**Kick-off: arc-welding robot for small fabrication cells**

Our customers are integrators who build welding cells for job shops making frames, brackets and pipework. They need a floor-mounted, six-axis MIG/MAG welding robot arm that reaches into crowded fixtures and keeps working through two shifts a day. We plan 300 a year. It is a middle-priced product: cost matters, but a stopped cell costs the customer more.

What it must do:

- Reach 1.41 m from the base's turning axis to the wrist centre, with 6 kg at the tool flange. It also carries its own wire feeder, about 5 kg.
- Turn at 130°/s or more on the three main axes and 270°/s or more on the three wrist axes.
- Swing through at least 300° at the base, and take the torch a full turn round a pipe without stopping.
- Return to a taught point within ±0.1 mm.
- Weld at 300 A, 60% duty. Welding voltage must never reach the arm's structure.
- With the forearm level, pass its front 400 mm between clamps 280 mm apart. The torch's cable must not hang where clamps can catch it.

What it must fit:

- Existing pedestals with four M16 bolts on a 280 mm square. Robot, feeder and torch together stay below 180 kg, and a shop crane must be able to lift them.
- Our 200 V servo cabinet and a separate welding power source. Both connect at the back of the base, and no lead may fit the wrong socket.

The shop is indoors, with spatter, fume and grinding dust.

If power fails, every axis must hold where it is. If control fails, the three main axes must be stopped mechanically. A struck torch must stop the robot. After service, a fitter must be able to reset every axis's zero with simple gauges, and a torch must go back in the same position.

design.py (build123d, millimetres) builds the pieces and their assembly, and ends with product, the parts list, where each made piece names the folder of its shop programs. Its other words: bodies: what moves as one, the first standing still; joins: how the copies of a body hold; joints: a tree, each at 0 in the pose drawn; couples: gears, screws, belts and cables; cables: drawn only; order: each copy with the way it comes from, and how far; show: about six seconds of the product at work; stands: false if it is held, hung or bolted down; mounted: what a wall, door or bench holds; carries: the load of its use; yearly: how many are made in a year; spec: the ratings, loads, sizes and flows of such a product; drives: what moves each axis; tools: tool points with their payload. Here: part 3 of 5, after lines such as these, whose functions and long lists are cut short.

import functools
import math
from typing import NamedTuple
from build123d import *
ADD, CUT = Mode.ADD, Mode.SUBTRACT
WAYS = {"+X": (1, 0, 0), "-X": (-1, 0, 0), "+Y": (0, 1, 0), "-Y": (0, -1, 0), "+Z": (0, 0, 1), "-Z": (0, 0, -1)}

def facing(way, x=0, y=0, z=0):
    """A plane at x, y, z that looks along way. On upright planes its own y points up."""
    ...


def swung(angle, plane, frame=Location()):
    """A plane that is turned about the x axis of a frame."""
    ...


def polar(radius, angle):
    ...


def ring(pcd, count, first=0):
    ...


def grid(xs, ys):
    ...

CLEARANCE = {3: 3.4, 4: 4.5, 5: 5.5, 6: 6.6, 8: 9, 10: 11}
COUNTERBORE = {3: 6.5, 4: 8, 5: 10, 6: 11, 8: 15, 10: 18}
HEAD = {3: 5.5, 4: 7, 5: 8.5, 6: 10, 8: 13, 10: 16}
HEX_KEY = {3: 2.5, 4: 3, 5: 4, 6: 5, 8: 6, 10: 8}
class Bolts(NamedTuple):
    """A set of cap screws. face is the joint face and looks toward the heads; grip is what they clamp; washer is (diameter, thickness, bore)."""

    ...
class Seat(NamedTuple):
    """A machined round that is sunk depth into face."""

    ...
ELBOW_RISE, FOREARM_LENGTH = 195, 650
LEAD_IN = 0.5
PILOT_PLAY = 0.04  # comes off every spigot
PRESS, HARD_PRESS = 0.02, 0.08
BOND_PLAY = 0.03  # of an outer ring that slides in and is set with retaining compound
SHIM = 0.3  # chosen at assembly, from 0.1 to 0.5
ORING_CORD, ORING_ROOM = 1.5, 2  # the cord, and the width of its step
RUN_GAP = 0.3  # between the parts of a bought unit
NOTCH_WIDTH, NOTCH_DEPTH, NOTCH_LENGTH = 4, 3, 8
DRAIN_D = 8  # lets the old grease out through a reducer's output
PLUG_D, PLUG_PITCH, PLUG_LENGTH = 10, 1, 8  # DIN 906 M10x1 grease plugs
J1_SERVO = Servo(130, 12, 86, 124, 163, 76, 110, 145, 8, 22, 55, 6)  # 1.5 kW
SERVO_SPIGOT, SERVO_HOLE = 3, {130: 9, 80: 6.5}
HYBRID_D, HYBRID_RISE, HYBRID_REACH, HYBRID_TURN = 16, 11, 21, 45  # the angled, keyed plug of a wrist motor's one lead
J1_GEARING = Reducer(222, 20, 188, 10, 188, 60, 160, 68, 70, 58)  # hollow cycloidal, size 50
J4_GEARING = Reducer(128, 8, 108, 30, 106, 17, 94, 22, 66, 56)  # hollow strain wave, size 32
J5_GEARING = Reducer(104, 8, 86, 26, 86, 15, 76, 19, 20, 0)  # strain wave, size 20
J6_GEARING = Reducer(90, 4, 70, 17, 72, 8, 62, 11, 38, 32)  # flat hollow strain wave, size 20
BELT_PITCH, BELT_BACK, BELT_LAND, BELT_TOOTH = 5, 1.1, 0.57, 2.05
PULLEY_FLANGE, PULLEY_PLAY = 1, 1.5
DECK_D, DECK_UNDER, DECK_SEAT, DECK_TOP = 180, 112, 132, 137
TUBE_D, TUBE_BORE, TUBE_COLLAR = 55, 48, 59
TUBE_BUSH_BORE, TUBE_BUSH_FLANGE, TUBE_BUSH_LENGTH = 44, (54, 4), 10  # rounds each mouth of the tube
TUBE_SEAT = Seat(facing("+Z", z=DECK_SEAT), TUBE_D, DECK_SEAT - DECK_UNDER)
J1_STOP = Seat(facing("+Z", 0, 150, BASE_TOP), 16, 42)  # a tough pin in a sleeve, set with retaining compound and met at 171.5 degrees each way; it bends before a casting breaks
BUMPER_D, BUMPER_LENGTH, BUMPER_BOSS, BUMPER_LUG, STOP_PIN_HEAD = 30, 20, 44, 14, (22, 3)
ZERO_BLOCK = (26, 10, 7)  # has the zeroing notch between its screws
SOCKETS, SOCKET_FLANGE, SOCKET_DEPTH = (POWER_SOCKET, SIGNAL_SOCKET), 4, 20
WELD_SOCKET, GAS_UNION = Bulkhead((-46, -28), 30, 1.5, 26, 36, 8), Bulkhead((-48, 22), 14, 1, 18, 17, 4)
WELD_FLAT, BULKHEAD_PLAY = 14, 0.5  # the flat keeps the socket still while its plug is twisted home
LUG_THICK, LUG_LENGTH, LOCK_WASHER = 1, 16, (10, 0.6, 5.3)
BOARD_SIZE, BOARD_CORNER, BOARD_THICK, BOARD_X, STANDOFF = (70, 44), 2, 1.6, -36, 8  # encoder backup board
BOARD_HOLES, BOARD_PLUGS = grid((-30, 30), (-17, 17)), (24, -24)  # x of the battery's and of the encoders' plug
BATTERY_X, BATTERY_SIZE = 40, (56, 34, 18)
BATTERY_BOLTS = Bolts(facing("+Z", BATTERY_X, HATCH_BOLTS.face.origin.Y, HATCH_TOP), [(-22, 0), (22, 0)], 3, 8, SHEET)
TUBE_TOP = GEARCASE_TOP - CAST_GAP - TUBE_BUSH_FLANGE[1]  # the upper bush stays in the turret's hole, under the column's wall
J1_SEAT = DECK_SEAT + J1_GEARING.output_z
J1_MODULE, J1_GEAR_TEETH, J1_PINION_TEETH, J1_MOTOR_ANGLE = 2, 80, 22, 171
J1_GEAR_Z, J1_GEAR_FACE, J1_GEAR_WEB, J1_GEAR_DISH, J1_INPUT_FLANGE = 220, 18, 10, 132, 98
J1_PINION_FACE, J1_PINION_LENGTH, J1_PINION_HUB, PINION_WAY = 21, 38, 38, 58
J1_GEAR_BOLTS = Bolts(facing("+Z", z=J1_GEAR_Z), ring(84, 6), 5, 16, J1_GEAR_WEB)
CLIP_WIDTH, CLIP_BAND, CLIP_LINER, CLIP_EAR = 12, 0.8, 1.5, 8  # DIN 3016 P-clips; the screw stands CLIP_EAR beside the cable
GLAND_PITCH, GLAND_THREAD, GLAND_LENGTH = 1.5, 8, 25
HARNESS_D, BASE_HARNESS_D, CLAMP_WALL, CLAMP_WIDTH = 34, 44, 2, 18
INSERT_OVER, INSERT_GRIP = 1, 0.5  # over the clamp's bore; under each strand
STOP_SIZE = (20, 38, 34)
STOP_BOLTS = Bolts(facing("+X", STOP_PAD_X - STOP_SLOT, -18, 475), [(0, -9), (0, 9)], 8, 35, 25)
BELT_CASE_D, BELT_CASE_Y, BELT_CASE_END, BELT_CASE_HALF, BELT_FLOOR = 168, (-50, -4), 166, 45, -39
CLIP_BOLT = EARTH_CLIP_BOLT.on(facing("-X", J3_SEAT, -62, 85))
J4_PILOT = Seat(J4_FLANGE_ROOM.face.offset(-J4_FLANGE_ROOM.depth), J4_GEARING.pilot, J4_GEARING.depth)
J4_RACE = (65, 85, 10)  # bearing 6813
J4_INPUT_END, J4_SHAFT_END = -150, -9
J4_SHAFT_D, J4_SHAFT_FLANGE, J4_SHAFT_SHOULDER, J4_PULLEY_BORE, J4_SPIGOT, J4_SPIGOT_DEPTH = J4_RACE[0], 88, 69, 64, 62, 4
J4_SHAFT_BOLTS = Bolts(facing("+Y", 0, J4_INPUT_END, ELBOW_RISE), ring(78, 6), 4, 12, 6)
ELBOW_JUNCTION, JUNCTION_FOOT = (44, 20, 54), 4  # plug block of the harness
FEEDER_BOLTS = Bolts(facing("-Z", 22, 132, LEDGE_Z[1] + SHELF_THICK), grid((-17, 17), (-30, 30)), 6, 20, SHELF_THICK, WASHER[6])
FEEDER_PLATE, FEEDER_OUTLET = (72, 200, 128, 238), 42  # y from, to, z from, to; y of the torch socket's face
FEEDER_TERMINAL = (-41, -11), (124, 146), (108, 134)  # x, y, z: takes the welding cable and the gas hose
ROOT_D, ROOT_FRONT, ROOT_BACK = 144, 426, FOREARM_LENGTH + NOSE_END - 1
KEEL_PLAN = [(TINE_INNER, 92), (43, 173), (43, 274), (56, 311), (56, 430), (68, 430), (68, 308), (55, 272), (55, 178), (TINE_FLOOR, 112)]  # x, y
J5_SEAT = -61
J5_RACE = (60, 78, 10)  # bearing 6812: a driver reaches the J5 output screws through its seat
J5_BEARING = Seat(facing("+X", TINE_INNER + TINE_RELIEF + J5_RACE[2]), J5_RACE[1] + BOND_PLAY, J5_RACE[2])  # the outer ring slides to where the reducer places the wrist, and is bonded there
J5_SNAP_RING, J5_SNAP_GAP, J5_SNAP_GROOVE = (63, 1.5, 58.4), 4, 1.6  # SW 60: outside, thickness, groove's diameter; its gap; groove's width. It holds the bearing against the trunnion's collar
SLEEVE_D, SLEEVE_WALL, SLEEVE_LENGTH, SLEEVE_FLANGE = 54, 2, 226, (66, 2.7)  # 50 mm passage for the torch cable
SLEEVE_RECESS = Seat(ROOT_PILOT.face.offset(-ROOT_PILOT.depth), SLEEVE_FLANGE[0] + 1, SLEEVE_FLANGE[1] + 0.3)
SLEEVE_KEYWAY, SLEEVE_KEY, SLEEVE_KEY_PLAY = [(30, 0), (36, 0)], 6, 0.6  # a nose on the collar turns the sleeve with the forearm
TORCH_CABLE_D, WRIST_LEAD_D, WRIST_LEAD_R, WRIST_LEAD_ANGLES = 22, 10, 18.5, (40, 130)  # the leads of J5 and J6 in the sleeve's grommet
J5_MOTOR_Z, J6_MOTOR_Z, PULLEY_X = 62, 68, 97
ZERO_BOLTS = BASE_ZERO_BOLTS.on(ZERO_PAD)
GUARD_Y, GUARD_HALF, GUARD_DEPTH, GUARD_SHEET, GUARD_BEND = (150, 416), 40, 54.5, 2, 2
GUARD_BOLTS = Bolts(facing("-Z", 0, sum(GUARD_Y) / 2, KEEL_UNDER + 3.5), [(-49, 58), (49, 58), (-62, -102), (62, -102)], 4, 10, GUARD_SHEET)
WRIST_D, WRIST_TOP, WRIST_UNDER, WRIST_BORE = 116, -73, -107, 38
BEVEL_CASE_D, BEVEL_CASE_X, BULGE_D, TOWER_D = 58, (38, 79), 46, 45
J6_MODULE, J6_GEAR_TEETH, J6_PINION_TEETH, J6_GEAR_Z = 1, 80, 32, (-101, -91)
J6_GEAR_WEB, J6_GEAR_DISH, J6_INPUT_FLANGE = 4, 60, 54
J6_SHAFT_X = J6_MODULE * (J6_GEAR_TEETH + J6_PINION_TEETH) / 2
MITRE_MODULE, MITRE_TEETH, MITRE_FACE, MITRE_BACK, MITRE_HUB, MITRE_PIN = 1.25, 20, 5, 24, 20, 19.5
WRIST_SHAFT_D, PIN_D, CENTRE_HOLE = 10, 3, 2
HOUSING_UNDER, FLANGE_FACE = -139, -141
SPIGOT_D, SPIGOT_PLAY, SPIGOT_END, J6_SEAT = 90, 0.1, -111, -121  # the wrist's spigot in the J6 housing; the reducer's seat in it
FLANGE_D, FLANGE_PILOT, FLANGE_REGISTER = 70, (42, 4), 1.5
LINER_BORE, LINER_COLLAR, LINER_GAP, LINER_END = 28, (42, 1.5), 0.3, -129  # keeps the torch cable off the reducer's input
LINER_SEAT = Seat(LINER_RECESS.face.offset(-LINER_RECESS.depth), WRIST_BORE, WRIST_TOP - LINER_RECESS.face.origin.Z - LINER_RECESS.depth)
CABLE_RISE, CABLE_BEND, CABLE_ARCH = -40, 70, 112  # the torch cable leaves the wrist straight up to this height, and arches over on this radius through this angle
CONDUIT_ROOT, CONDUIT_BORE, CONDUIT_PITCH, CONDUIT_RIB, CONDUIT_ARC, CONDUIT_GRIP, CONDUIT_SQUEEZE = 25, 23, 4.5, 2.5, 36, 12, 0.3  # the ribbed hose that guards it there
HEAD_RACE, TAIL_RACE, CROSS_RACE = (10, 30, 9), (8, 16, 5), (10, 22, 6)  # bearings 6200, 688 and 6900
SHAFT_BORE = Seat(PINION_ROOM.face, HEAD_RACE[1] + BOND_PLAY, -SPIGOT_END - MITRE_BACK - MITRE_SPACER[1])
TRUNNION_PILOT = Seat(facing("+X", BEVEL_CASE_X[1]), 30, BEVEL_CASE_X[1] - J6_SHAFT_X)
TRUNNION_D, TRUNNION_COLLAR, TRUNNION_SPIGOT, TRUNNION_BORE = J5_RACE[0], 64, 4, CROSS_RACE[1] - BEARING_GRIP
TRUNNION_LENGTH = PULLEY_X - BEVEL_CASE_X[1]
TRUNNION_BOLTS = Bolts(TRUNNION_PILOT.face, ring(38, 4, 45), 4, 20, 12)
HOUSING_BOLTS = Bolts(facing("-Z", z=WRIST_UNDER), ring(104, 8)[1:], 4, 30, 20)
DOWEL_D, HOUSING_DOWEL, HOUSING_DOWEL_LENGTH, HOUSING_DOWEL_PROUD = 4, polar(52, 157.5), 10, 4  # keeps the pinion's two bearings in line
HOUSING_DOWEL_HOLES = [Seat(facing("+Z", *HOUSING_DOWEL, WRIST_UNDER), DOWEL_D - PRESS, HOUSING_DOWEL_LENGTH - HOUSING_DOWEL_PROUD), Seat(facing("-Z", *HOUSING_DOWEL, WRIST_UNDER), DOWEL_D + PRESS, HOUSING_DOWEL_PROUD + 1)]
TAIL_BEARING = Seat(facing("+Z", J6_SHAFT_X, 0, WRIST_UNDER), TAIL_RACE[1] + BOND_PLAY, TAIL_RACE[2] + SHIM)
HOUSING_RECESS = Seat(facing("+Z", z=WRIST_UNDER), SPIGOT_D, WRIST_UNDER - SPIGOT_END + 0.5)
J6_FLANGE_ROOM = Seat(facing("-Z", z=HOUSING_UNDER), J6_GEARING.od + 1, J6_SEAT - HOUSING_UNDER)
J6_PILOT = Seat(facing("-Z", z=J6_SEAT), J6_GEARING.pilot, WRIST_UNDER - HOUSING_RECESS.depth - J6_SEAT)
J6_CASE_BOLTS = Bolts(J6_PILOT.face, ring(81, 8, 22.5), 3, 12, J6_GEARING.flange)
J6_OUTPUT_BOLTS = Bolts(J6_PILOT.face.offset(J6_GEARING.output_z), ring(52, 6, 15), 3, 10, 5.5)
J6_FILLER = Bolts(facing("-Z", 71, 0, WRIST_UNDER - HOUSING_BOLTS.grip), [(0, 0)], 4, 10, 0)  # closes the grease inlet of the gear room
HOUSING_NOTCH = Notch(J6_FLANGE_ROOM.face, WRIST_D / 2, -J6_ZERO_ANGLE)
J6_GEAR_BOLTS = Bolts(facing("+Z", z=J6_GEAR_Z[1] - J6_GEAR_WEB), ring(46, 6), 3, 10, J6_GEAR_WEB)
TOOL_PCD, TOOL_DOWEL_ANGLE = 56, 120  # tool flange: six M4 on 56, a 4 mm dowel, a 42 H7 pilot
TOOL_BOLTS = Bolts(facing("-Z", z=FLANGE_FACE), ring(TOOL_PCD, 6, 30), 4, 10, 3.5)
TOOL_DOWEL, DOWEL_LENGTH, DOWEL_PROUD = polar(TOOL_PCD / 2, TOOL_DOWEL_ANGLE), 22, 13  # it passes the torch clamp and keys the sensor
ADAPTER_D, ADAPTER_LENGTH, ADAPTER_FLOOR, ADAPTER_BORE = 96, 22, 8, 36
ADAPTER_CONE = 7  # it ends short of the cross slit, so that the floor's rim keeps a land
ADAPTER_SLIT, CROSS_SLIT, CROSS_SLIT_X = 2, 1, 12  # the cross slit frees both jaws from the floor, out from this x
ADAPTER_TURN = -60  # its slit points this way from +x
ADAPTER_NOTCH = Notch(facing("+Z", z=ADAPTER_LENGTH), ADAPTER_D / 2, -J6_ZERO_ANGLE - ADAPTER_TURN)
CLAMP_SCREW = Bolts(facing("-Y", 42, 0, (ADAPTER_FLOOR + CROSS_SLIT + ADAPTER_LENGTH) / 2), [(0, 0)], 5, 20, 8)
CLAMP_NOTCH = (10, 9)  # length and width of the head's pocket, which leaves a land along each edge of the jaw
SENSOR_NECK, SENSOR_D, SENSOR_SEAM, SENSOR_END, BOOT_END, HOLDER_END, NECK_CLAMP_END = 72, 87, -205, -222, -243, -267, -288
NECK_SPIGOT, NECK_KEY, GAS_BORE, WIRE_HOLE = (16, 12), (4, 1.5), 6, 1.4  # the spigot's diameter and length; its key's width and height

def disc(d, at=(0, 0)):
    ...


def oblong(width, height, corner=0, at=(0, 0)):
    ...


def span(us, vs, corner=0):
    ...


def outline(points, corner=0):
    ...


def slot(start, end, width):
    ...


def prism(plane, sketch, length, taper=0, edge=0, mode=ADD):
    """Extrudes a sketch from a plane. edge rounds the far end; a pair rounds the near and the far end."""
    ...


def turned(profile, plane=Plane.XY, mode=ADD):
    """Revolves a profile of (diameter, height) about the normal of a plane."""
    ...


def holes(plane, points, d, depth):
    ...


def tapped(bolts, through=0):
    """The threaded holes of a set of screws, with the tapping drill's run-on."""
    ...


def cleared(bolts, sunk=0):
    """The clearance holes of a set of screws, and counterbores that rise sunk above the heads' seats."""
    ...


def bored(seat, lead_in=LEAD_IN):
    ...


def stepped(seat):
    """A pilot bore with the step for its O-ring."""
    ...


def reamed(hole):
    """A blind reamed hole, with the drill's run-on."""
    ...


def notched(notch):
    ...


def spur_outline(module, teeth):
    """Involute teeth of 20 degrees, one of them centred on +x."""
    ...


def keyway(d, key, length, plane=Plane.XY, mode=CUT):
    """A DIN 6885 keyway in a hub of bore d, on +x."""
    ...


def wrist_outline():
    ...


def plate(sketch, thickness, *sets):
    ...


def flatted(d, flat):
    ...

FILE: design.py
def make_fork_guard():
    """Folded from sheet: a trough with a flange that follows each keel."""
    t, wide, middle = GUARD_SHEET, KEEL_PLAN[5][0], GUARD_BOLTS.face.origin.Y
    right = [(GUARD_HALF - t, GUARD_DEPTH - t), (GUARD_HALF - t, 0), (wide, 0), (wide, t), (GUARD_HALF, t), (GUARD_HALF, GUARD_DEPTH)]
    edge = [(wide, GUARD_Y[0]), *KEEL_PLAN[8:5:-1], (wide, GUARD_Y[1])]
    with BuildSketch() as section:
        add(outline(right + [(-x, z) for x, z in right[::-1]]))
        for radius, corners in ((GUARD_BEND, (right[0], right[4])), (GUARD_BEND + t, (right[1], right[5]))):
            fillet([v for v in section.vertices() if any(abs(abs(v.X) - x) + abs(v.Y - z) < 1e-6 for x, z in corners)], radius)
    with BuildPart() as guard:
        prism(facing("-Y", y=200), section.sketch, 400)
        prism(Plane.XY.offset(-1), outline([(side * x, middle - y) for side in (1, -1) for x, y in edge[::side]]), GUARD_DEPTH + 2, mode=Mode.INTERSECT)
        cleared(GUARD_BOLTS.on(Plane.XY))
    return guard.part


def make_backup_board():
    with BuildPart() as board:
        prism(Plane.XY, oblong(*BOARD_SIZE, BOARD_CORNER), BOARD_THICK)
        holes(Plane.XY.offset(BOARD_THICK), BOARD_HOLES, 3.2, BOARD_THICK)
    return board.part


# ---------------------------------------------------------------- Turned and milled pieces; profiles are (diameter, height)
C = LEAD_IN
LINER_D, LINER_LOW = J6_GEARING.bore - 2 * LINER_GAP, LINER_END - LINER_SEAT.face.origin.Z
LINER_PROFILE = [(LINER_D - 2 * C, LINER_LOW), (LINER_D, LINER_LOW + C), (LINER_D, -LINER_COLLAR[1]), (LINER_COLLAR[0], -LINER_COLLAR[1]), (LINER_COLLAR[0], 0),
                 (WRIST_BORE + HARD_PRESS, 0), (WRIST_BORE + HARD_PRESS, LINER_SEAT.depth - LEAD_IN), (WRIST_BORE + HARD_PRESS - 2 * LEAD_IN, LINER_SEAT.depth)]
TUBE_LENGTH = TUBE_TOP - DECK_UNDER
TUBE_PROFILE = [(TUBE_COLLAR, -4), (TUBE_COLLAR, 0), (TUBE_D + HARD_PRESS, 0), (TUBE_D + HARD_PRESS, TUBE_SEAT.depth), (TUBE_D - 0.1, TUBE_SEAT.depth + 1), (TUBE_D - 0.1, TUBE_LENGTH - 3), (TUBE_D - 2, TUBE_LENGTH)]
STOP_PIN_PROFILE = [(J1_STOP.d - 4 * C, 2 - J1_STOP.depth), (J1_STOP.d - 2 * BOND_PLAY, 4 - J1_STOP.depth), (J1_STOP.d - 2 * BOND_PLAY, BUMPER_LENGTH), (STOP_PIN_HEAD[0], BUMPER_LENGTH), (STOP_PIN_HEAD[0], BUMPER_LENGTH + STOP_PIN_HEAD[1])]
J1_GEAR_OD, J1_PINION_OD = J1_MODULE * (J1_GEAR_TEETH + 2), J1_MODULE * (J1_PINION_TEETH + 2)
J1_PINION_SCREW = Bolts(facing("+Y", 0, J1_PINION_HUB / 2, 30), [(0, 0)], 6, 8, 0)  # a set screw
J4_SHAFT_LENGTH = J4_SHAFT_END - J4_INPUT_END
J4_JOURNAL = BELT_FLOOR - 1 - J4_RACE[2] - J4_INPUT_END
J4_SHAFT_PROFILE = [(J4_SHAFT_FLANGE, 0), (J4_SHAFT_FLANGE, J4_SHAFT_BOLTS.grip), (J4_SHAFT_SHOULDER, J4_SHAFT_BOLTS.grip), (J4_SHAFT_SHOULDER, J4_JOURNAL), (J4_SHAFT_D, J4_JOURNAL), (J4_SHAFT_D, J4_JOURNAL + 10),
                    (J4_PULLEY_BORE - PILOT_PLAY, J4_JOURNAL + 11), (J4_PULLEY_BORE - PILOT_PLAY, J4_SHAFT_LENGTH - C), (J4_PULLEY_BORE - 2 * C, J4_SHAFT_LENGTH)]
J4_PULLEY_Y = BELT_FLOOR + 1
J4_KEYSEAT = (J4_PULLEY_Y - J4_INPUT_END + 15, 16, 3, 1.8)  # middle, length, width, depth
TRUNNION_SHOULDER = J5_BEARING.face.origin.X - BEVEL_CASE_X[1]
TRUNNION_PROFILE = [(TRUNNION_PILOT.d - 2 * C, -TRUNNION_SPIGOT), (TRUNNION_PILOT.d - PILOT_PLAY, C - TRUNNION_SPIGOT), (TRUNNION_PILOT.d - PILOT_PLAY, 0), (TRUNNION_D - 2 * C, 0), (TRUNNION_D, C), (TRUNNION_D, TRUNNION_SHOULDER),
                    (TRUNNION_COLLAR, TRUNNION_SHOULDER), (TRUNNION_COLLAR, TRUNNION_LENGTH)]
TRUNNION_GROOVE = (TRUNNION_SHOULDER - J5_RACE[2] - J5_SNAP_GROOVE, TRUNNION_SHOULDER - J5_RACE[2])
TRUNNION_LAND = (J6_SHAFT_X + MITRE_BACK + 6 - BEVEL_CASE_X[1], TRUNNION_LENGTH - 6, 18)  # between the bearings: from, to, bore
CROSS_SHAFT = (13, 62)  # from the mitres' apex
CROSS_SHAFT_PROFILE = [(WRIST_SHAFT_D - 2 * C, CROSS_SHAFT[0]), (WRIST_SHAFT_D, CROSS_SHAFT[0] + C), (WRIST_SHAFT_D, CROSS_SHAFT[1] - C), (WRIST_SHAFT_D - 2 * C, CROSS_SHAFT[1])]
CROSS_KEYSEAT = (PULLEY_X - J6_SHAFT_X + 11, 10, 3, 1.8)
J6_GEAR_OD, J6_PINION_OD = J6_MODULE * (J6_GEAR_TEETH + 2), J6_MODULE * (J6_PINION_TEETH + 2)
PINION_TAIL, PINION_NECK = WRIST_UNDER - TAIL_RACE[2], SPIGOT_END + SHAFT_BORE.depth - HEAD_RACE[2]
PINION_SHAFT_PROFILE = [(8 - 2 * C, PINION_TAIL), (8, PINION_TAIL + C), (8, WRIST_UNDER), (10, WRIST_UNDER), (10, J6_GEAR_Z[0]), (J6_PINION_OD, J6_GEAR_Z[0]), (J6_PINION_OD, J6_GEAR_Z[1]), (14, J6_GEAR_Z[1]), (14, PINION_NECK),
                        (WRIST_SHAFT_D, PINION_NECK), (WRIST_SHAFT_D, -CROSS_SHAFT[0] - C), (WRIST_SHAFT_D - 2 * C, -CROSS_SHAFT[0])]
FLANGE_THICK = J6_OUTPUT_BOLTS.face.origin.Z - FLANGE_FACE
FLANGE_TOP = FLANGE_THICK + FLANGE_REGISTER
FLANGE_PROFILE = [(FLANGE_D - 2 * C, 0), (FLANGE_D, C), (FLANGE_D, FLANGE_TOP - C), (FLANGE_D - 2 * C, FLANGE_TOP)]
FLANGE_SCREWS = J6_OUTPUT_BOLTS.on(facing("-Z", z=FLANGE_THICK))
ADAPTER_PROFILE = [(FLANGE_PILOT[0] - 2 * C, -3), (FLANGE_PILOT[0] - PILOT_PLAY, C - 3), (FLANGE_PILOT[0] - PILOT_PLAY, 0), (SENSOR_NECK, 0), (ADAPTER_D, ADAPTER_CONE), (ADAPTER_D, ADAPTER_LENGTH - 1), (ADAPTER_D - 2, ADAPTER_LENGTH)]
HEAD_POCKET = 1.12  # the heads' pockets in the J6 housing run out to this multiple of their radius
HEAD_POCKETS = [((HEAD_POCKET * x, HEAD_POCKET * y), (x, y)) for x, y in (*HOUSING_BOLTS.points, (J6_FILLER.face.origin.X, 0))]
TAIL_SHIM = (TAIL_RACE[1] - 0.2, SHIM, 13)


def hollow(profile, bore):
    """Closes an outer profile along a bore."""
    return [(bore, profile[0][1]), *profile, (bore, profile[-1][1])]


def keyseat(d, middle, length, width, depth):
    with BuildSketch() as slot:
        SlotOverall(length, width, rotation=90)
    prism(facing("+X", d / 2 - depth, 0, middle), slot.sketch, depth + 1, mode=CUT)


def make_cable_tube():
    with BuildPart() as tube:
        turned(hollow(TUBE_PROFILE, TUBE_BORE))
    return tube.part


def make_j1_stop_pin():
    with BuildPart() as pin:
        turned(hollow(STOP_PIN_PROFILE, 0))
    return pin.part


def make_j1_gear():
    with BuildPart() as gear:
        prism(Plane.XY, spur_outline(J1_MODULE, J1_GEAR_TEETH), J1_GEAR_FACE)
        bored(Seat(Plane.XY.offset(J1_GEAR_FACE), J1_GEAR_DISH, J1_GEAR_FACE - J1_GEAR_WEB), 0)
        bored(Seat(facing("-Z"), J1_GEARING.input, J1_GEAR_WEB))
        cleared(J1_GEAR_BOLTS.on(Plane.XY))
    return gear.part


def make_j1_pinion():
    with BuildPart() as pinion:
        prism(Plane.XY, spur_outline(J1_MODULE, J1_PINION_TEETH), J1_PINION_FACE)
        prism(Plane.XY, disc(J1_PINION_HUB), J1_PINION_LENGTH)
        bored(Seat(Plane.XY.offset(J1_PINION_LENGTH), J1_SERVO.shaft, J1_PINION_LENGTH))
        keyway(J1_SERVO.shaft, J1_SERVO.key, J1_PINION_LENGTH)
        tapped(J1_PINION_SCREW, through=J1_PINION_HUB / 2)
    return pinion.part


def make_j4_drive_shaft():
    with BuildPart() as shaft:
        turned(hollow(J4_SHAFT_PROFILE, J4_GEARING.bore))
        bored(Seat(facing("-Z"), J4_SPIGOT, J4_SPIGOT_DEPTH))
        cleared(J4_SHAFT_BOLTS.on(Plane.XY))
        keyseat(J4_PULLEY_BORE, *J4_KEYSEAT)
    return shaft.part


def make_guide_sleeve():
    with BuildPart() as sleeve:
        (collar, thick), seat = SLEEVE_FLANGE, SLEEVE_RECESS.face.origin.Y - ROOT_FRONT
        profile = [(SLEEVE_D, 0), (SLEEVE_D, seat - thick), (collar, seat - thick), (collar, seat), (SLEEVE_D, seat), (SLEEVE_D, SLEEVE_LENGTH - 2), (SLEEVE_D - 1, SLEEVE_LENGTH)]
        turned(hollow(profile, SLEEVE_D - 2 * SLEEVE_WALL))
        prism(Plane.XY.offset(seat), slot(*SLEEVE_KEYWAY, SLEEVE_KEY - SLEEVE_KEY_PLAY), -thick)
    return sleeve.part


def make_wrist_liner():
    with BuildPart() as liner:
        turned(hollow(LINER_PROFILE, LINER_BORE))
        bored(Seat(facing("+Z", z=LINER_SEAT.depth), LINER_BORE, 1))
    return liner.part


def make_trunnion():
    """Its two sealed bearings keep the wrist's grease off the J6 belt; its joint with the wrist has liquid gasket."""
    with BuildPart() as trunnion:
        turned(hollow(TRUNNION_PROFILE, TRUNNION_LAND[2]))
        turned(hollow([(TRUNNION_COLLAR, z) for z in TRUNNION_GROOVE], J5_SNAP_RING[2]), mode=CUT)
        bored(Seat(facing("-Z", z=-TRUNNION_SPIGOT), TRUNNION_BORE, TRUNNION_SPIGOT + TRUNNION_LAND[0]))
        bored(Seat(facing("+Z", z=TRUNNION_LENGTH), TRUNNION_BORE, TRUNNION_LENGTH - TRUNNION_LAND[1]))
        cleared(TRUNNION_BOLTS.on(Plane.XY), sunk=TRUNNION_LENGTH - TRUNNION_BOLTS.grip)
    return trunnion.part


def make_cross_shaft():
    with BuildPart() as shaft:
        turned(hollow(CROSS_SHAFT_PROFILE, 0))
        holes(facing("+X", WRIST_SHAFT_D, 0, MITRE_PIN), [(0, 0)], PIN_D, 2 * WRIST_SHAFT_D)
        keyseat(WRIST_SHAFT_D, *CROSS_KEYSEAT)
    return shaft.part


def make_pinion_shaft():
    with BuildPart() as shaft:
        turned(hollow([(min(d, J6_PINION_OD - 8), z) for d, z in PINION_SHAFT_PROFILE], 0))
        prism(Plane.XY.offset(J6_GEAR_Z[0]), spur_outline(J6_MODULE, J6_PINION_TEETH), J6_GEAR_Z[1] - J6_GEAR_Z[0])
        holes(facing("+X", WRIST_SHAFT_D, 0, -MITRE_PIN), [(0, 0)], PIN_D, 2 * WRIST_SHAFT_D)
        turned([(0, 0), (2 * CENTRE_HOLE * math.tan(math.radians(30)), 0), (0, -CENTRE_HOLE)], facing("+Z", z=-CROSS_SHAFT[0]), CUT)
    return shaft.part


def make_j6_gear():
    """Its dish goes down over the flange of the reducer's input."""
    face = J6_GEAR_Z[1] - J6_GEAR_Z[0]
    with BuildPart() as gear:
        prism(Plane.XY, spur_outline(J6_MODULE, J6_GEAR_TEETH), face)
        bored(Seat(Plane.XY.offset(face), J6_GEAR_DISH, face - J6_GEAR_WEB), 0)
        bored(Seat(Plane.XY.offset(J6_GEAR_WEB), J6_GEARING.input, J6_GEAR_WEB))
        cleared(J6_GEAR_BOLTS.on(Plane.XY))
    return gear.part


def make_tool_flange():
    with BuildPart() as flange:
        turned(hollow(FLANGE_PROFILE, J6_GEARING.bore))
        bored(Seat(facing("-Z"), *FLANGE_PILOT))
        bored(Seat(facing("+Z", z=FLANGE_TOP), J6_GEARING.output, FLANGE_REGISTER))
        cleared(FLANGE_SCREWS, sunk=FLANGE_THICK - FLANGE_SCREWS.grip)
        tapped(TOOL_BOLTS.on(facing("-Z")), through=FLANGE_THICK)
        holes(facing("-Z"), [TOOL_DOWEL], DOWEL_D - PRESS, FLANGE_THICK)
    return flange.part


def make_torch_clamp():
    """A slit collar on the tool flange that grips the collision sensor; its z points down the torch."""
    with BuildPart() as clamp:
        turned(hollow(ADAPTER_PROFILE, ADAPTER_BORE))
        bored(Seat(facing("+Z", z=ADAPTER_LENGTH), SENSOR_NECK, ADAPTER_LENGTH - ADAPTER_FLOOR))
        cleared(TOOL_BOLTS.on(Plane.XY), sunk=ADAPTER_FLOOR - TOOL_BOLTS.grip)
        floor = Plane.XY.offset(ADAPTER_FLOOR)
        holes(floor, [TOOL_DOWEL], DOWEL_D + PRESS, ADAPTER_FLOOR)
        prism(floor, span((CROSS_SLIT_X, ADAPTER_D), (-ADAPTER_D, ADAPTER_D)), CROSS_SLIT, mode=CUT)
        prism(floor, span((0, ADAPTER_D), (-ADAPTER_SLIT / 2, ADAPTER_SLIT / 2)), ADAPTER_LENGTH, mode=CUT)
        cleared(CLAMP_SCREW)
        prism(CLAMP_SCREW.face.offset(CLAMP_SCREW.grip), slot((0, 0), (CLAMP_NOTCH[0], 0), CLAMP_NOTCH[1]), ADAPTER_D / 2, mode=CUT)
        tapped(CLAMP_SCREW)
        notched(ADAPTER_NOTCH)
    return clamp.part


def make_j6_housing():
    """Holds the J6 reducer and closes the gear room, which is two thirds full of grease; the joint has liquid gasket. About the wrist centre."""
    with BuildPart() as housing:
        prism(HOUSING_RECESS.face, wrist_outline(), HOUSING_UNDER - WRIST_UNDER)
        for seat in (HOUSING_RECESS, J6_FLANGE_ROOM, TAIL_BEARING):
            bored(seat)
        stepped(J6_PILOT)
        holes(TAIL_BEARING.face, [(0, 0)], TAIL_RACE[1] - 4, TAIL_BEARING.depth + 2)
        tapped(J6_CASE_BOLTS, through=J6_PILOT.depth)
        cleared(HOUSING_BOLTS)
        for ends in HEAD_POCKETS:
            prism(HOUSING_BOLTS.face.offset(HOUSING_BOLTS.grip), slot(*ends, COUNTERBORE[HOUSING_BOLTS.m] + 0.5), WRIST_UNDER - HOUSING_UNDER, mode=CUT)
        tapped(J6_FILLER)
        holes(J6_FILLER.face, J6_FILLER.points, J6_FILLER.core, HOUSING_BOLTS.grip)
        reamed(HOUSING_DOWEL_HOLES[0])
        notched(HOUSING_NOTCH)
    return housing.part


def make_zero_block():
    with BuildPart() as block:
        add(plate(oblong(*ZERO_BLOCK[:2], 2), ZERO_BLOCK[2], ZERO_BOLTS))
        prism(Plane.XY.offset(ZERO_BLOCK[2]), oblong(NOTCH_WIDTH, ZERO_BLOCK[1]), -NOTCH_DEPTH, mode=CUT)
    return block.part


def make_stop_block():
    with BuildPart() as block:
        prism(Plane.XY, oblong(*STOP_SIZE[:2], 2), STOP_SIZE[2])
        cleared(STOP_BOLTS.on(Plane.XY), sunk=STOP_SIZE[2] - STOP_BOLTS.grip)
    return block.part


# ---------------------------------------------------------------- Bought: motors. The flange face is z = 0 and the shaft points to -z.
def screw_heads(plane, points, m):
    """The heads of a bought unit's own cap screws."""
    for point in points:
        prism(plane, disc(HEAD[m], point), m)
        prism(plane.offset(m), Pos(*point) * hexagon(HEX_KEY[m]), -m / 2, mode=CUT)


def servo_section(servo):
    """The motor's square, with its corners relieved for the mounting screws."""
    relief = servo.pcd / math.sqrt(8) - HEAD[servo.m] / 2 - 1.5
    with BuildSketch() as section:
        Rectangle(servo.frame - 1, servo.frame - 1)
        with GridLocations(2 * relief + servo.frame, 2 * relief + servo.frame, 2, 2):
            RectangleRounded(servo.frame, servo.frame, servo.m, mode=CUT)
    return section.sketch


def socket_places(servo):
    """Height and distance from the axis of the power socket and of the encoder socket."""
    if servo.frame > 100:
        return (servo.stator - 33, servo.frame / 2 + 24), (servo.brake + 20, servo.cap / 2 + 16)
    return (servo.stator - 22, servo.frame / 2 + 9), (servo.brake - 14, servo.frame / 2 + 9)


def hybrid_outlet(servo):
    return Plane((*polar(HYBRID_REACH, HYBRID_TURN), servo.length + HYBRID_RISE), WAYS["+Z"], (*polar(1, HYBRID_TURN), 0))


def servo_stator(servo, threads=False):
    with BuildPart() as stator:
        with BuildSketch():
            Rectangle(servo.frame, servo.frame)
            Circle(servo.pcd / 2 + 1.3 * servo.m, mode=Mode.INTERSECT)
        extrude(amount=servo.flange)
        prism(Plane.XY, disc(servo.pilot - PILOT_PLAY), -SERVO_SPIGOT, edge=0.4)
        prism(Plane.XY.offset(servo.flange), servo_section(servo), servo.stator - servo.flange)
        if servo.frame >= 80:
            with BuildSketch(Plane.XY.offset(servo.flange + 8)):  # cooling grooves
                with PolarLocations(servo.frame / 2, 4):
                    with GridLocations(0, 0.36 * servo.frame, 1, 2):
                        Rectangle(4, 0.05 * servo.frame)
            extrude(amount=servo.stator - servo.flange - 14, mode=CUT)
            (z, reach), width = socket_places(servo)[0], 0.34 * servo.frame
            prism(facing("+Y", 0, servo.frame / 2 - 3, z), oblong(width, width, 3), reach - servo.frame / 2 + 3, taper=6)
        holes(Plane.XY.offset(servo.stator), [(0, 0)], servo.shaft + 2 * RUN_GAP, servo.stator + SERVO_SPIGOT)
        holes(Plane.XY.offset(servo.stator - 6), [(0, 0)], servo.frame / 2 + 2 * RUN_GAP, servo.stator - servo.flange - 10)
        depth = 8 if threads else servo.flange
        holes(facing("-Z"), ring(servo.pcd, 4, 45), servo.m if threads else SERVO_HOLE[servo.frame], depth)
    return stator.part


def servo_brake(servo):
    with BuildPart() as brake:
        prism(Plane.XY.offset(servo.stator), servo_section(servo), servo.brake - servo.stator)
        if servo.frame == 80:
            z, reach = socket_places(servo)[1]
            prism(facing("+Y", 0, servo.frame / 2 - 3, z), oblong(20, 18, 3), reach - servo.frame / 2 + 3, taper=6)
        if servo.frame > 100:
            screw_heads(Plane.XY.offset(servo.brake), grid((-55, 55), (-34, 34)), 5)
        holes(Plane.XY.offset(servo.brake), [(0, 0)], servo.shaft + 2 * RUN_GAP, servo.brake - servo.stator)
    return brake.part


def servo_encoder(servo):
    back = Plane.XY.offset(servo.brake)
    with BuildPart() as encoder:
        if servo.frame > 100:
            with BuildSketch(back):
                RegularPolygon(servo.cap / 2 + 8, 8, major_radius=False, rotation=22.5)
            extrude(amount=servo.length - servo.brake - 12)
            prism(back, disc(servo.cap), servo.length - servo.brake, edge=3)
            z, reach = socket_places(servo)[1]
            prism(facing("+Y", 0, servo.cap / 4, z), oblong(38, 34, 3), reach - servo.cap / 4)
        else:
            with BuildSketch(back):
                RegularPolygon(servo.cap / 2 + 3 * (servo.frame == 80), 8, major_radius=False, rotation=22.5)
            extrude(amount=servo.length - servo.brake)
            chamfer(encoder.faces().sort_by(Axis.Z)[-1].edges(), 4)
        if servo.frame == 80:
            seat, screws = back.offset(8), ring(servo.cap - 6, 4, 45)
            for x, y in screws:
                prism(seat, slot((x, y), (2 * x, 2 * y), 10), servo.length - servo.brake, mode=CUT)
            screw_heads(seat, screws, 4)
        if servo.frame < 80:
            prism(Plane.XY.offset(servo.length), disc(HYBRID_D + 2), HYBRID_RISE + HYBRID_D / 2 + 1, edge=2)
            prism(hybrid_outlet(servo), disc(HYBRID_D), -HYBRID_REACH)
        holes(back.offset(10), [(0, 0)], servo.shaft + 2 * RUN_GAP, 10)
    return encoder.part


def shaft_end(servo):
    return facing("-Z", z=-servo.reach)


def servo_rotor(servo, screw=None):
    """Rotor and shaft, with the key that comes with it; screw goes into the shaft's end."""
    with BuildPart() as rotor:
        core = (servo.flange + 4 + RUN_GAP, servo.stator - 6 - RUN_GAP)
        d = servo.shaft - PRESS
        turned(hollow([(d - 1, -servo.reach), (d, 0.5 - servo.reach), (d, core[0]), (servo.frame / 2, core[0]), (servo.frame / 2, core[1]), (d, core[1]), (d, servo.brake + 9)], 0))
        prism(Plane.XY.offset(2 - servo.reach), span((0, servo.shaft / 2 + 0.42 * servo.key), (-servo.key / 2, servo.key / 2)), 0.6 * servo.reach)
        if screw:
            holes(shaft_end(servo), screw.points, screw.m, screw.thread)
    return rotor.part

def elbow_plug(d, height):
    """A round military plug with two fluted nuts, an elbow and a cable clamp; the cable leaves along +x."""
    with BuildPart() as plug:
        turned(hollow([(d - 6, 0), (d - 6, 5), (d, 5), (d, 19), (d - 5, 20), (d - 5, 25), (d - 1, 26), (d - 1, 36), (d - 8, 38), (d - 8, height)], 0))
        with BuildSketch():
            with PolarLocations(d / 2 + 1, 12, 15):
                Circle(2.8)
        extrude(amount=height / 1.5, mode=CUT)
        with Locations((0, 0, height)):
            Sphere(d / 2 - 3.5)
        outlet = facing("+X", z=height)
        turned(hollow([(d - 8.5, 0), (d - 8.5, 18), (d - 3, 19), (d - 3, 30), (d - 8, 31), (d - 8, PLUG_OUTLET)], 0), outlet)
        prism(outlet.offset(PLUG_OUTLET - 9), oblong(d + 5, 9, 1), 8)
        screw_heads(Plane.XY.offset(height + 4.5), [(PLUG_OUTLET - 5, side * (d / 2 - 0.5)) for side in (-1, 1)], 3)
    return plug.part


POWER_PLUG, ENCODER_PLUG, PLUG_OUTLET = (36, 63), (34, 62), 44  # diameter, height of the elbow; length of its outlet


# ---------------------------------------------------------------- Bought: reducers
def reducer_case(unit, bolts, threads=False):
    with BuildPart() as case:
        pilot = unit.pilot - PILOT_PLAY
        turned(hollow([(pilot - 2, -unit.depth), (pilot, 1 - unit.depth), (pilot, 0), (unit.od, 0), (unit.od, unit.flange), (unit.nose, unit.flange), (unit.nose, unit.nose_z - 1), (unit.nose - 2, unit.nose_z)], unit.input + 2 * RUN_GAP))
        holes(Plane.XY.offset(unit.nose_z), [(0, 0)], unit.output + 2 * RUN_GAP, unit.nose_z - 2)
        holes(Plane.XY.offset(unit.flange), bolts.points, bolts.m if threads else CLEARANCE[bolts.m], unit.flange)
    return case.part


def reducer_output(unit, bolts, drain=None):
    d = unit.output - PILOT_PLAY
    with BuildPart() as output:
        turned(hollow([(d, 2 + RUN_GAP), (d, unit.output_z - C), (d - 2 * C, unit.output_z)], 0))
        holes(facing("-Z"), [(0, 0)], unit.input + 2 * RUN_GAP, unit.output_z - 4)
        if unit.bore > 30:
            holes(facing("-Z"), [(0, 0)], unit.bore, unit.output_z)
        if drain:
            holes(facing("-Z"), [drain], DRAIN_D, unit.output_z)
        holes(Plane.XY.offset(unit.output_z), bolts.points, bolts.m, bolts.thread)
    return output.part


def input_gear(unit, servo, motor_z, screw):
    """The splined input gear of a cycloidal reducer, bored and keyed for the motor that stands at motor_z, and counterbored for the screw in its shaft."""
    with BuildPart() as gear:
        start, floor, end = motor_z + 2 * SERVO_SPIGOT, motor_z + servo.reach, unit.output_z - 4 - RUN_GAP
        turned(hollow([(unit.input, start), (unit.input, end)], 0))
        holes(facing("-Z", z=start), [(0, 0)], servo.shaft, servo.reach - 2 * SERVO_SPIGOT)
        keyway(servo.shaft, servo.key, servo.reach - 2 * SERVO_SPIGOT, Plane.XY.offset(start))
        cleared(screw.on(Plane.XY.offset(floor)), sunk=end - floor - screw.grip)
    return gear.part


J1_INPUT_BOLTS, J6_INPUT_BOLTS = J1_GEAR_BOLTS.on(facing("-Z", z=J1_SEAT - J1_GEAR_Z)), J6_GEAR_BOLTS.on(facing("-Z", z=J6_SEAT - J6_GEAR_BOLTS.face.origin.Z))


def input_sleeve(unit, flange, bolts, length):
    """The hollow input of a reducer, with a flange and a ground spigot of this length for its gear."""
    top, spigot = bolts.face.origin.Z, unit.input - PILOT_PLAY
    with BuildPart() as sleeve:
        turned(hollow([(spigot - 2 * C, top - length), (spigot, top - length + C), (spigot, top), (flange, top), (flange, -unit.depth - RUN_GAP), (unit.input, -unit.depth - RUN_GAP), (unit.input, unit.output_z - 4 - RUN_GAP)], unit.bore))
        holes(bolts.face, bolts.points, bolts.m, bolts.thread)
    return sleeve.part


J4_INPUT_Z = J4_PILOT.face.origin.Y - J4_INPUT_END
J5_INPUT_D, J5_INPUT_KEY, J5_INPUT_Z = 12, 4, -PULLEY_X - 20 - J5_SEAT


def make_j4_wave_generator():
    unit = J4_GEARING
    with BuildPart() as shaft:
        spigot = J4_SPIGOT - PILOT_PLAY
        turned(hollow([(spigot, J4_INPUT_Z - 3), (spigot, J4_INPUT_Z), (J4_SHAFT_FLANGE, J4_INPUT_Z), (J4_SHAFT_FLANGE, -unit.depth - RUN_GAP), (unit.input, -unit.depth - RUN_GAP), (unit.input, unit.output_z - 4 - RUN_GAP)], unit.bore))
        holes(facing("-Z", z=J4_INPUT_Z), J4_SHAFT_BOLTS.points, J4_SHAFT_BOLTS.m, J4_SHAFT_BOLTS.thread)
    return shaft.part


def make_j5_wave_generator():
    unit, d = J5_GEARING, J5_INPUT_D - PRESS
    with BuildPart() as shaft:
        turned(hollow([(d, J5_INPUT_Z), (d, -PULLEY_X - J5_SEAT), (unit.input + 6, -PULLEY_X - J5_SEAT), (unit.input + 6, -unit.depth - RUN_GAP), (unit.input, -unit.depth - RUN_GAP), (unit.input, unit.output_z - 4 - RUN_GAP)], 0))
        prism(Plane.XY.offset(J5_INPUT_Z + 2), span((0, J5_INPUT_D / 2 + 0.42 * J5_INPUT_KEY), (-J5_INPUT_KEY / 2, J5_INPUT_KEY / 2)), 14)
    return shaft.part


# ---------------------------------------------------------------- Bought: belts, pulleys, gears, bearings, seals
def belt_run(drive):
    """The slant of a belt's straight runs, and their length."""
    r1, r2 = drive.radii
    slant = math.asin((r1 - r2) / drive.centres)
    return slant, drive.centres * math.cos(slant)


def belt_point(drive, s, h):
    """The point s along a belt, clockwise from the top of the driven pulley, and h outside its pitch line."""
    (r1, r2), (a, run) = drive.radii, belt_run(drive)
    if s < run:
        return (r1 + h) * math.sin(a) + s * math.cos(a), (r1 + h) * math.cos(a) - s * math.sin(a)
    s -= run
    if s < r2 * (math.pi - 2 * a):
        return drive.centres + (r2 + h) * math.sin(a + s / r2), (r2 + h) * math.cos(a + s / r2)
    s -= r2 * (math.pi - 2 * a)
    if s < run:
        return drive.centres + (r2 + h) * math.sin(a) - s * math.cos(a), -(r2 + h) * math.cos(a) - s * math.sin(a)
    t = a - math.pi / 2 - (s - run) / r1
    return (r1 + h) * math.cos(t), (r1 + h) * math.sin(t)


def timing_belt(drive):
    tooth = ((-1.45, 0), (-0.7, BELT_TOOTH), (0.7, BELT_TOOTH), (1.45, 0))
    (r1, r2), (a, run) = drive.radii, belt_run(drive)
    top1, top2 = (belt_point(drive, s, BELT_BACK) for s in (0, run))
    with BuildPart() as belt:
        with BuildSketch(Plane.XY.offset(drive.middle - drive.width / 2)):
            with BuildLine():
                Line(top1, top2)
                ThreePointArc(top2, (drive.centres + r2 + BELT_BACK, 0), (top2[0], -top2[1]))
                Line((top2[0], -top2[1]), (top1[0], -top1[1]))
                ThreePointArc((top1[0], -top1[1]), (-r1 - BELT_BACK, 0), top1)
            make_face()
            add(outline([belt_point(drive, (k + 0.5) * BELT_PITCH + u, 0.06 - BELT_LAND - depth) for k in range(drive.teeth) for u, depth in tooth]), mode=CUT)
        extrude(amount=drive.width)
    return belt.part


def pulley_hub(bore):
    return bore + (16 if bore > 50 else 12)


def timing_pulley(drive, on_motor, bore, key, turn=0, open_end=False):
    """A flanged pulley with its keyway on +x and an M4 set screw on +y, which points along the belt plus turn. The belt slides on over an open end."""
    radius, (a, run) = drive.radii[on_motor], belt_run(drive)
    first = 180 - turn - math.degrees(a + (BELT_PITCH / 2 - on_motor * run) / radius)
    tip, face = radius - BELT_LAND, drive.width + PULLEY_PLAY
    with BuildPart() as pulley:
        hub, rim, top = pulley_hub(bore), 2 * radius + 5, drive.hub + PULLEY_FLANGE
        outer_flange = [] if open_end else [(rim, top + face), (rim, top + face + PULLEY_FLANGE)]
        turned(hollow([(bore + 3, 0), (bore + 3, 0.5), (hub, 0.5), (hub, drive.hub), (rim, drive.hub), (rim, top), (2 * tip, top), (2 * tip, top + face), *outer_flange], bore))
        with BuildSketch(Plane.XY.offset(top)):
            with PolarLocations(tip, drive[on_motor], first):
                Polygon((0.3, 1.7), (-BELT_TOOTH - 0.1, 0.85), (-BELT_TOOTH - 0.1, -0.85), (0.3, -1.7), align=None)
        extrude(amount=face, mode=CUT)
        keyway(bore, key, top + face + PULLEY_FLANGE)
        holes(facing("+Y", 0, hub / 2, drive.hub / 2), [(0, 0)], 4, hub / 2)
    return pulley.part


def make_mitre_gear():
    """A straight mitre gear; its apex is the origin, and its hub lies toward +z."""
    heel = MITRE_MODULE * MITRE_TEETH / 2
    cone = heel * math.sqrt(2)
    rise = lambda height: math.tan(math.pi / 4 + math.atan(height * MITRE_MODULE / cone))
    flank = [(rise(-1.25), 1.22), (1, 0.94), (rise(1), 0.42)]  # radius over distance from the apex; thickness over half a pitch
    teeth = lambda z: Pos(0, 0, z) * outline([polar(z * r, 360 * (k + side * t / 4) / MITRE_TEETH) for k in range(MITRE_TEETH) for side in (-1, 1) for r, t in flank[::-side]])
    toe = (cone - MITRE_FACE) * math.sqrt(2)
    with BuildPart() as gear:
        loft([teeth(7), teeth(heel + 2)], ruled=True)
        turned([(WRIST_SHAFT_D, toe - 7), (14, toe - 7), (22, toe - 11), (30, 2 * heel - 15), (22, 2 * heel - 11), (WRIST_SHAFT_D, 2 * heel - 11)], mode=Mode.INTERSECT)
        turned(hollow([(MITRE_HUB, heel + 1), (MITRE_HUB, MITRE_BACK - 1), (13, MITRE_BACK - 1), (13, MITRE_BACK)], WRIST_SHAFT_D))
        holes(facing("+X", MITRE_HUB, 0, MITRE_PIN), [(0, 0)], PIN_D, 2 * MITRE_HUB)
    return gear.part


def bearing_ring(bore, outside, width, outer):
    split = bore + 0.32 * (outside - bore)
    with BuildPart() as race:
        if outer:
            turned(hollow([(outside - 0.6, 0), (outside, 0.3), (outside, width - 0.3), (outside - 0.6, width)], split + 2 * RUN_GAP))
        else:
            turned(hollow([(split, 0), (split, width)], bore))
    return race.part


def lip_seal(shaft, outside, width):
    with BuildPart() as seal:
        turned([(shaft + 4, 0), (outside - 1, 0), (outside, 0.5), (outside, width), (outside - 4, width), (outside - 4, 2), (shaft + 7, 2), (shaft + 7, width - 1), (shaft + 2, width - 1), (shaft, width - 2), (shaft, width - 3)])
    return seal.part


def o_ring(step):
    """Free shape of the ring for a step; its middle plane is z = 0."""
    with BuildPart() as seal:
        Torus(step.d / 2 - ORING_ROOM + ORING_CORD / 2, ORING_CORD / 2)
    return seal.part


def parallel_key(length, width):
    with BuildPart() as key:
        with BuildSketch():
            SlotOverall(length, width)
        extrude(amount=width)
        chamfer(key.edges().filter_by(Axis.Z, reverse=True), 0.2)
    return key.part


# ---------------------------------------------------------------- Bought: fasteners and fittings
def hexagon(across):
    with BuildSketch() as sketch:
        RegularPolygon(across / 2, 6, major_radius=False)
    return sketch.sketch


@functools.cache
def cap_screw(m, length):
    with BuildPart() as screw:
        turned(hollow([(m - 1, -length), (m, 0.5 - length), (m, 0), (HEAD[m], 0), (HEAD[m], 0.9 * m), (0.9 * HEAD[m], m)], 0))
        prism(Plane.XY.offset(m), hexagon(HEX_KEY[m]), -0.55 * m, mode=CUT)
    return screw.part


def set_screw(m, length, across):
    with BuildPart() as screw:
        turned(hollow([(m - 1, -length), (m, 0.5 - length), (m, 0)], 0))
        prism(Plane.XY, hexagon(across), -0.4 * length, mode=CUT)
    return screw.part


def bush(d, length, bore=0):
    with BuildPart() as piece:
        turned(hollow([(d, 0), (d, length)], bore))
    return piece.part


def make_j5_snap_ring():
    d, thickness, _ = J5_SNAP_RING
    with BuildPart() as snap_ring:
        add(bush(*J5_SNAP_RING))
        prism(Plane.XY, span((0, d), (-J5_SNAP_GAP / 2, J5_SNAP_GAP / 2)), thickness, mode=CUT)
    return snap_ring.part


def make_breather():
    with BuildPart() as breather:
        turned(hollow([(PLUG_D, -PLUG_LENGTH), (PLUG_D, 0), (13, 0), (13, 6), (17, 6), (17, 16), (15, 17)], 0))
    return breather.part


def stud_buffer(size):
    with BuildPart() as buffer:
        prism(Plane.XY, disc(size.d), size.height, edge=2)
        prism(Plane.XY, disc(size.m), -size.stud)
    return buffer.part


def cable_gland(thread, lead):
    across = round(1.2 * thread)
    with BuildPart() as gland:
        turned(hollow([(thread, -GLAND_THREAD), (thread, 0), (thread - 1, 0), (thread - 1, 5.5), (across + 2, 5.5), (across + 2, 19), (thread - 1, GLAND_LENGTH)], 0))
        prism(Plane.XY, hexagon(across), 3.5)
        holes(Plane.XY.offset(GLAND_LENGTH), [(0, 0)], lead, GLAND_LENGTH + GLAND_THREAD)
    return gland.part


def split_grommet(d, wall, leads):
    """It opens to take leads that have their plugs on, and grips each in a hole of its own."""
    with BuildPart() as grommet:
        turned(hollow([(d - 1, -wall - 3), (d + 1.6, -wall - 0.6), (d + 1.6, -wall), (d, -wall), (d, 0), (d + 4, 0), (d + 4, 1.2), (d + 2, 2)], 0))
        for place, lead in leads:
            holes(Plane.XY.offset(2), [place], lead, wall + 5)
    return grommet.part


def make_sleeve_grommet():
    """Grips the leads of J5 and J6 at the guide sleeve's front end; the torch cable slides through its middle."""
    d = SLEEVE_D - 2 * SLEEVE_WALL + 2.9
    with BuildPart() as grommet:
        turned(hollow([(d - 4, -12), (d, -9), (d, 0), (SLEEVE_D, 0), (SLEEVE_D, 2)], TORCH_CABLE_D + 2))
        holes(Plane.XY.offset(2), [polar(WRIST_LEAD_R, angle) for angle in WRIST_LEAD_ANGLES], WRIST_LEAD_D, 14)
    return grommet.part


def make_tube_bush():
    flange, thick = TUBE_BUSH_FLANGE
    with BuildPart() as guard:
        turned(hollow([(TUBE_BORE - 1, -TUBE_BUSH_LENGTH), (TUBE_BORE + HARD_PRESS, 1 - TUBE_BUSH_LENGTH), (TUBE_BORE + HARD_PRESS, 0), (flange, 0), (flange, thick)], TUBE_BUSH_BORE))
        fillet(guard.edges().group_by(Axis.Z)[-1].sort_by(SortBy.RADIUS)[0], thick)
    return guard.part


def conduit_plane(run):
    """The plane across the torch cable, run beyond where it starts to arch over."""
    if run < 0:
        return facing("+Z", z=CABLE_RISE + run)
    return swung(-math.degrees(run / CABLE_BEND), facing("+Z", 0, -CABLE_BEND), Pos(0, CABLE_BEND, CABLE_RISE))


def make_conduit():
    """About the wrist centre."""
    straight, arc = CABLE_RISE - WRIST_TOP + CONDUIT_GRIP, CABLE_BEND * math.radians(CONDUIT_ARC)
    wall, rib = disc(CONDUIT_ROOT) - disc(CONDUIT_BORE), disc(LINER_BORE + CONDUIT_SQUEEZE) - disc(CONDUIT_BORE + 1)
    with BuildPart() as conduit:
        prism(conduit_plane(0), wall, -straight)
        revolve(conduit_plane(0) * wall, Axis((0, CABLE_BEND, CABLE_RISE), WAYS["-X"]), CONDUIT_ARC)
        for k in range(int((straight + arc) / CONDUIT_PITCH)):
            prism(conduit_plane(1 + k * CONDUIT_PITCH - straight), rib, CONDUIT_RIB)
    return conduit.part


def clip_middle(d):
    return d / 2 + CLIP_LINER + CLIP_BAND


def clip_band(d):
    """The bundle runs along y above x = 0, and the screw stands at +x."""
    middle, screw, bend = clip_middle(d), d / 2 + CLIP_EAR, 1.5 + CLIP_BAND / 2
    r, upper, end = middle - CLIP_BAND / 2, CLIP_BOLT.grip - CLIP_BAND / 2, screw + CLIP_WIDTH / 2
    fall = math.degrees(math.asin((middle - upper - bend) / (r + bend)))
    knee = polar(r + bend, fall)[0]
    with BuildPart() as band:
        with BuildLine(Plane.XZ) as path:
            Line((end, CLIP_BAND / 2), (0, CLIP_BAND / 2))
            CenterArc((0, middle), r, -90, -270 - fall)
            CenterArc((knee, upper + bend), bend, 180 - fall, 90 + fall)
            Line((knee, upper), (end, upper))
        with BuildSketch(facing("-X", end, 0, CLIP_BAND / 2)):
            Rectangle(CLIP_WIDTH, CLIP_BAND)
        sweep(path=path.line)
        holes(Plane.XY.offset(CLIP_BOLT.grip), [(screw, 0)], 5.3, CLIP_BOLT.grip)
        fillet(band.edges().filter_by(Axis.Z).group_by(Axis.X)[-1], 0.4 * CLIP_WIDTH)
    return band.part


def clip_liner(d):
    with BuildPart() as liner:
        with BuildSketch(Plane.YZ):
            add(span((-CLIP_WIDTH / 2, CLIP_WIDTH / 2), (CLIP_BAND, CLIP_BAND + CLIP_LINER)))
        revolve(axis=Axis((0, 0, clip_middle(d)), WAYS["+Y"]), revolution_arc=295)
    return liner.part


def box_socket(size):
    """Its flange includes the gasket."""
    with BuildPart() as socket:
        prism(Plane.XY, oblong(size.flange, size.flange, 4), SOCKET_FLANGE)
        turned(hollow([(size.body, -SOCKET_DEPTH), (size.body, 1), (size.thread, 1), (size.thread, 22), (size.body - 2, 22), (size.body - 2, 8)], 0))
        holes(Plane.XY.offset(SOCKET_FLANGE), size.holes, size.hole, SOCKET_FLANGE)
    return socket.part


def make_weld_socket():
    with BuildPart() as socket:
        turned(hollow([(16, -WELD_SOCKET.behind), (16, 0), (40, 0), (40, 4), (31, 6), (30, 20), (13, 20), (13, -10)], 0))
        prism(Plane.XY, flatted(WELD_SOCKET.d, WELD_FLAT), 8 - WELD_SOCKET.behind)
    return socket.part


def make_gas_union():
    with BuildPart() as union:
        turned(hollow([(10, -GAS_UNION.behind), (10, 3 - GAS_UNION.behind), (GAS_UNION.d, 3 - GAS_UNION.behind), (GAS_UNION.d, 0), (12, 0), (12, 12), (10, 12), (10, 15)], GAS_BORE))
        prism(Plane.XY, hexagon(GAS_UNION.across) - disc(GAS_BORE), 5)
    return union.part


def bulkhead_nut(fitting):
    with BuildPart() as nut:
        prism(Plane.XY, hexagon(fitting.across) - disc(fitting.d), -fitting.nut)
    return nut.part


def make_earth_terminal():
    with BuildPart() as terminal:
        prism(Plane.XY, disc(10), LUG_THICK)
        prism(Plane.XY, span((-2.5, 2.5), (-LUG_LENGTH, 0)), LUG_THICK)
        holes(Plane.XY.offset(LUG_THICK), [(0, 0)], 5.3, LUG_THICK)
    return terminal.part


def make_battery():
    with BuildPart() as battery:
        prism(Plane.XY, oblong(*BATTERY_SIZE[:2], 4), -BATTERY_SIZE[2], edge=3)
        holes(Plane.XY, BATTERY_BOLTS.points, BATTERY_BOLTS.m, BATTERY_BOLTS.thread)
    return battery.part


def plug_block(size, bolts):
    with BuildPart() as block:
        prism(Plane.XY, oblong(*size[:2], 2), size[2], edge=2)
        prism(Plane.XY, oblong(size[0] + 19, 14, 3), JUNCTION_FOOT)
        cleared(bolts.on(Plane.XY))
    return block.part


def harness_clamp(d, bolts):
    with BuildPart() as clamp:
        prism(Plane.XY, oblong(CLAMP_WIDTH, 2 * bolts.points[1][1] + 10, 3), bolts.grip)
        prism(facing("+X", -CLAMP_WIDTH, 0, bolts.grip / 2), disc(d), 2 * CLAMP_WIDTH, mode=CUT)
        cleared(bolts.on(Plane.XY))
    return clamp.part


def clamp_insert(d, strands):
    """About the clamp's middle; the strands run along z."""
    with BuildPart() as insert:
        prism(Plane.XY.offset(-CLAMP_WIDTH / 2), disc(d + INSERT_OVER), CLAMP_WIDTH)
        for place, strand in strands.values():
            holes(Plane.XY.offset(CLAMP_WIDTH / 2), [place], strand - INSERT_GRIP, CLAMP_WIDTH)
    return insert.part


# ---------------------------------------------------------------- Bought: wire feeder, about the J3 axis
def make_feeder_frame():
    y0, y1, z0, z1 = FEEDER_PLATE
    foot = FEEDER_BOLTS.face.origin
    with BuildPart() as frame:
        prism(facing("+Z", *foot), oblong(56, 84, 5), 18)
        prism(facing("+X", -12), outline([(y0 + 14, foot.Z + 8), (y1 - 38, foot.Z + 8), (y1 - 38, z0), (y1 - 4, z0 + 18), (y1, z1 - 6), (y0, z1), (y0, z0)], 6), 30, edge=2)
        prism(facing("+X", 10, 158, 151), disc(62), 30, edge=4)  # worm gear case
        prism(facing("+X", 40, 158, 151), disc(24), 4, edge=1)
        screw_heads(facing("+X", 40, 158, 151), ring(44, 4, 45), 4)
        prism(facing("+X", 10), span((y0 + 8, 118), (z0 + 6, 178), 8), 30, edge=3)
        prism(facing("+X", 10), span((y0 + 20, y1 - 6), (218, z1 - 2), 5), 30, edge=2)  # pressure arm
        screw_heads(facing("+X", 40, 0, 227), [(y, 0) for y in (104, 137, 170)], 5)
        prism(facing("-Y", 0, y0 + 2, ELBOW_RISE), disc(34), y0 + 2 - FEEDER_OUTLET, edge=2)  # torch socket
        xs, ys, zs = FEEDER_TERMINAL
        prism(facing("+X", xs[1]), span(ys, zs, 3), xs[0] - xs[1], edge=2)
        prism(facing("+Z", 28, 186, z1 - 4), disc(8), 12)
        prism(facing("+Y", 22, y1 - 6, 202), disc(10), 14)
        holes(FEEDER_BOLTS.face, FEEDER_BOLTS.points, FEEDER_BOLTS.m, FEEDER_BOLTS.thread)
    return frame.part


def make_feeder_motor():
    with BuildPart() as motor:
        prism(facing("-Y", -14, FEEDER_PLATE[0], 144), disc(58), 52, edge=5)
    return motor.part


def make_feeder_roll():
    with BuildPart() as roll:
        turned(hollow([(30, 0), (30, 5), (28, 6), (30, 7), (30, 12), (16, 12), (16, 16), (24, 17), (24, 26), (20, 28)], 0))
    return roll.part


def make_feeder_knob():
    with BuildPart() as knob:
        turned(hollow([(13, 0), (19, 5), (20, 32), (17, 34)], 0))
    return knob.part


def make_wire_inlet():
    with BuildPart() as inlet:
        turned(hollow([(14, 0), (14, 14), (9, 20)], 3))
    return inlet.part


# ---------------------------------------------------------------- Bought: collision sensor and torch, about the wrist centre
SENSOR_TOP = FLANGE_FACE - ADAPTER_FLOOR
SENSOR_BORE, SENSOR_SOCKET = 34, -190
HOLDER_R, HOLDER_SCREW = 18.5, 6  # three set screws of this length press on the neck's spigot
HOLDER_SUNK = HOLDER_R - NECK_SPIGOT[0] / 2 - HOLDER_SCREW
HOLDER_SCREWS = [Plane((*polar(HOLDER_R, angle), HOLDER_END + 9), WAYS["+Z"], (*polar(1, angle), 0)) for angle in (-20, 100, 220)]


def make_sensor_housing():
    with BuildPart() as housing:
        turned(hollow([(SENSOR_D - 2, SENSOR_END), (SENSOR_D, SENSOR_END + 1), (SENSOR_D, -187), (SENSOR_NECK + 2, -177), (SENSOR_NECK, -176), (SENSOR_NECK, SENSOR_TOP - 1), (SENSOR_NECK - 2, SENSOR_TOP)], GAS_BORE))
        holes(facing("+Z", z=SENSOR_TOP), [(0, 0)], SENSOR_BORE, SENSOR_TOP - SENSOR_SOCKET)
        holes(facing("+Z", z=SENSOR_TOP), [polar(TOOL_PCD / 2, -TOOL_DOWEL_ANGLE - ADAPTER_TURN)], DOWEL_D + PRESS, DOWEL_PROUD - ADAPTER_FLOOR + 1)
        turned([(SENSOR_D + 1, SENSOR_SEAM + 1), (SENSOR_D - 1, SENSOR_SEAM), (SENSOR_D + 1, SENSOR_SEAM - 1)], mode=CUT)
    return housing.part


def make_sensor_boot():
    with BuildPart() as boot:
        turned(hollow([(50, BOOT_END), (58, BOOT_END + 3), (52, BOOT_END + 8), (63, BOOT_END + 13), (58, BOOT_END + 17), (66, SENSOR_END)], GAS_BORE))
        for point in ring(76, 4, 45):  # heads of the cover's screws
            prism(facing("-Z", z=SENSOR_END), disc(7, point), 5, edge=1)
            prism(facing("-Z", z=SENSOR_END), disc(12, (0.9 * point[0], 0.9 * point[1])), 1)
    return boot.part


def neck_key(play=0):
    """The key of the torch's neck, between two of the holder's screws."""
    width, height = NECK_KEY
    return span((-(width + play) / 2, (width + play) / 2), (-NECK_SPIGOT[0] / 2 - height - play, 0))
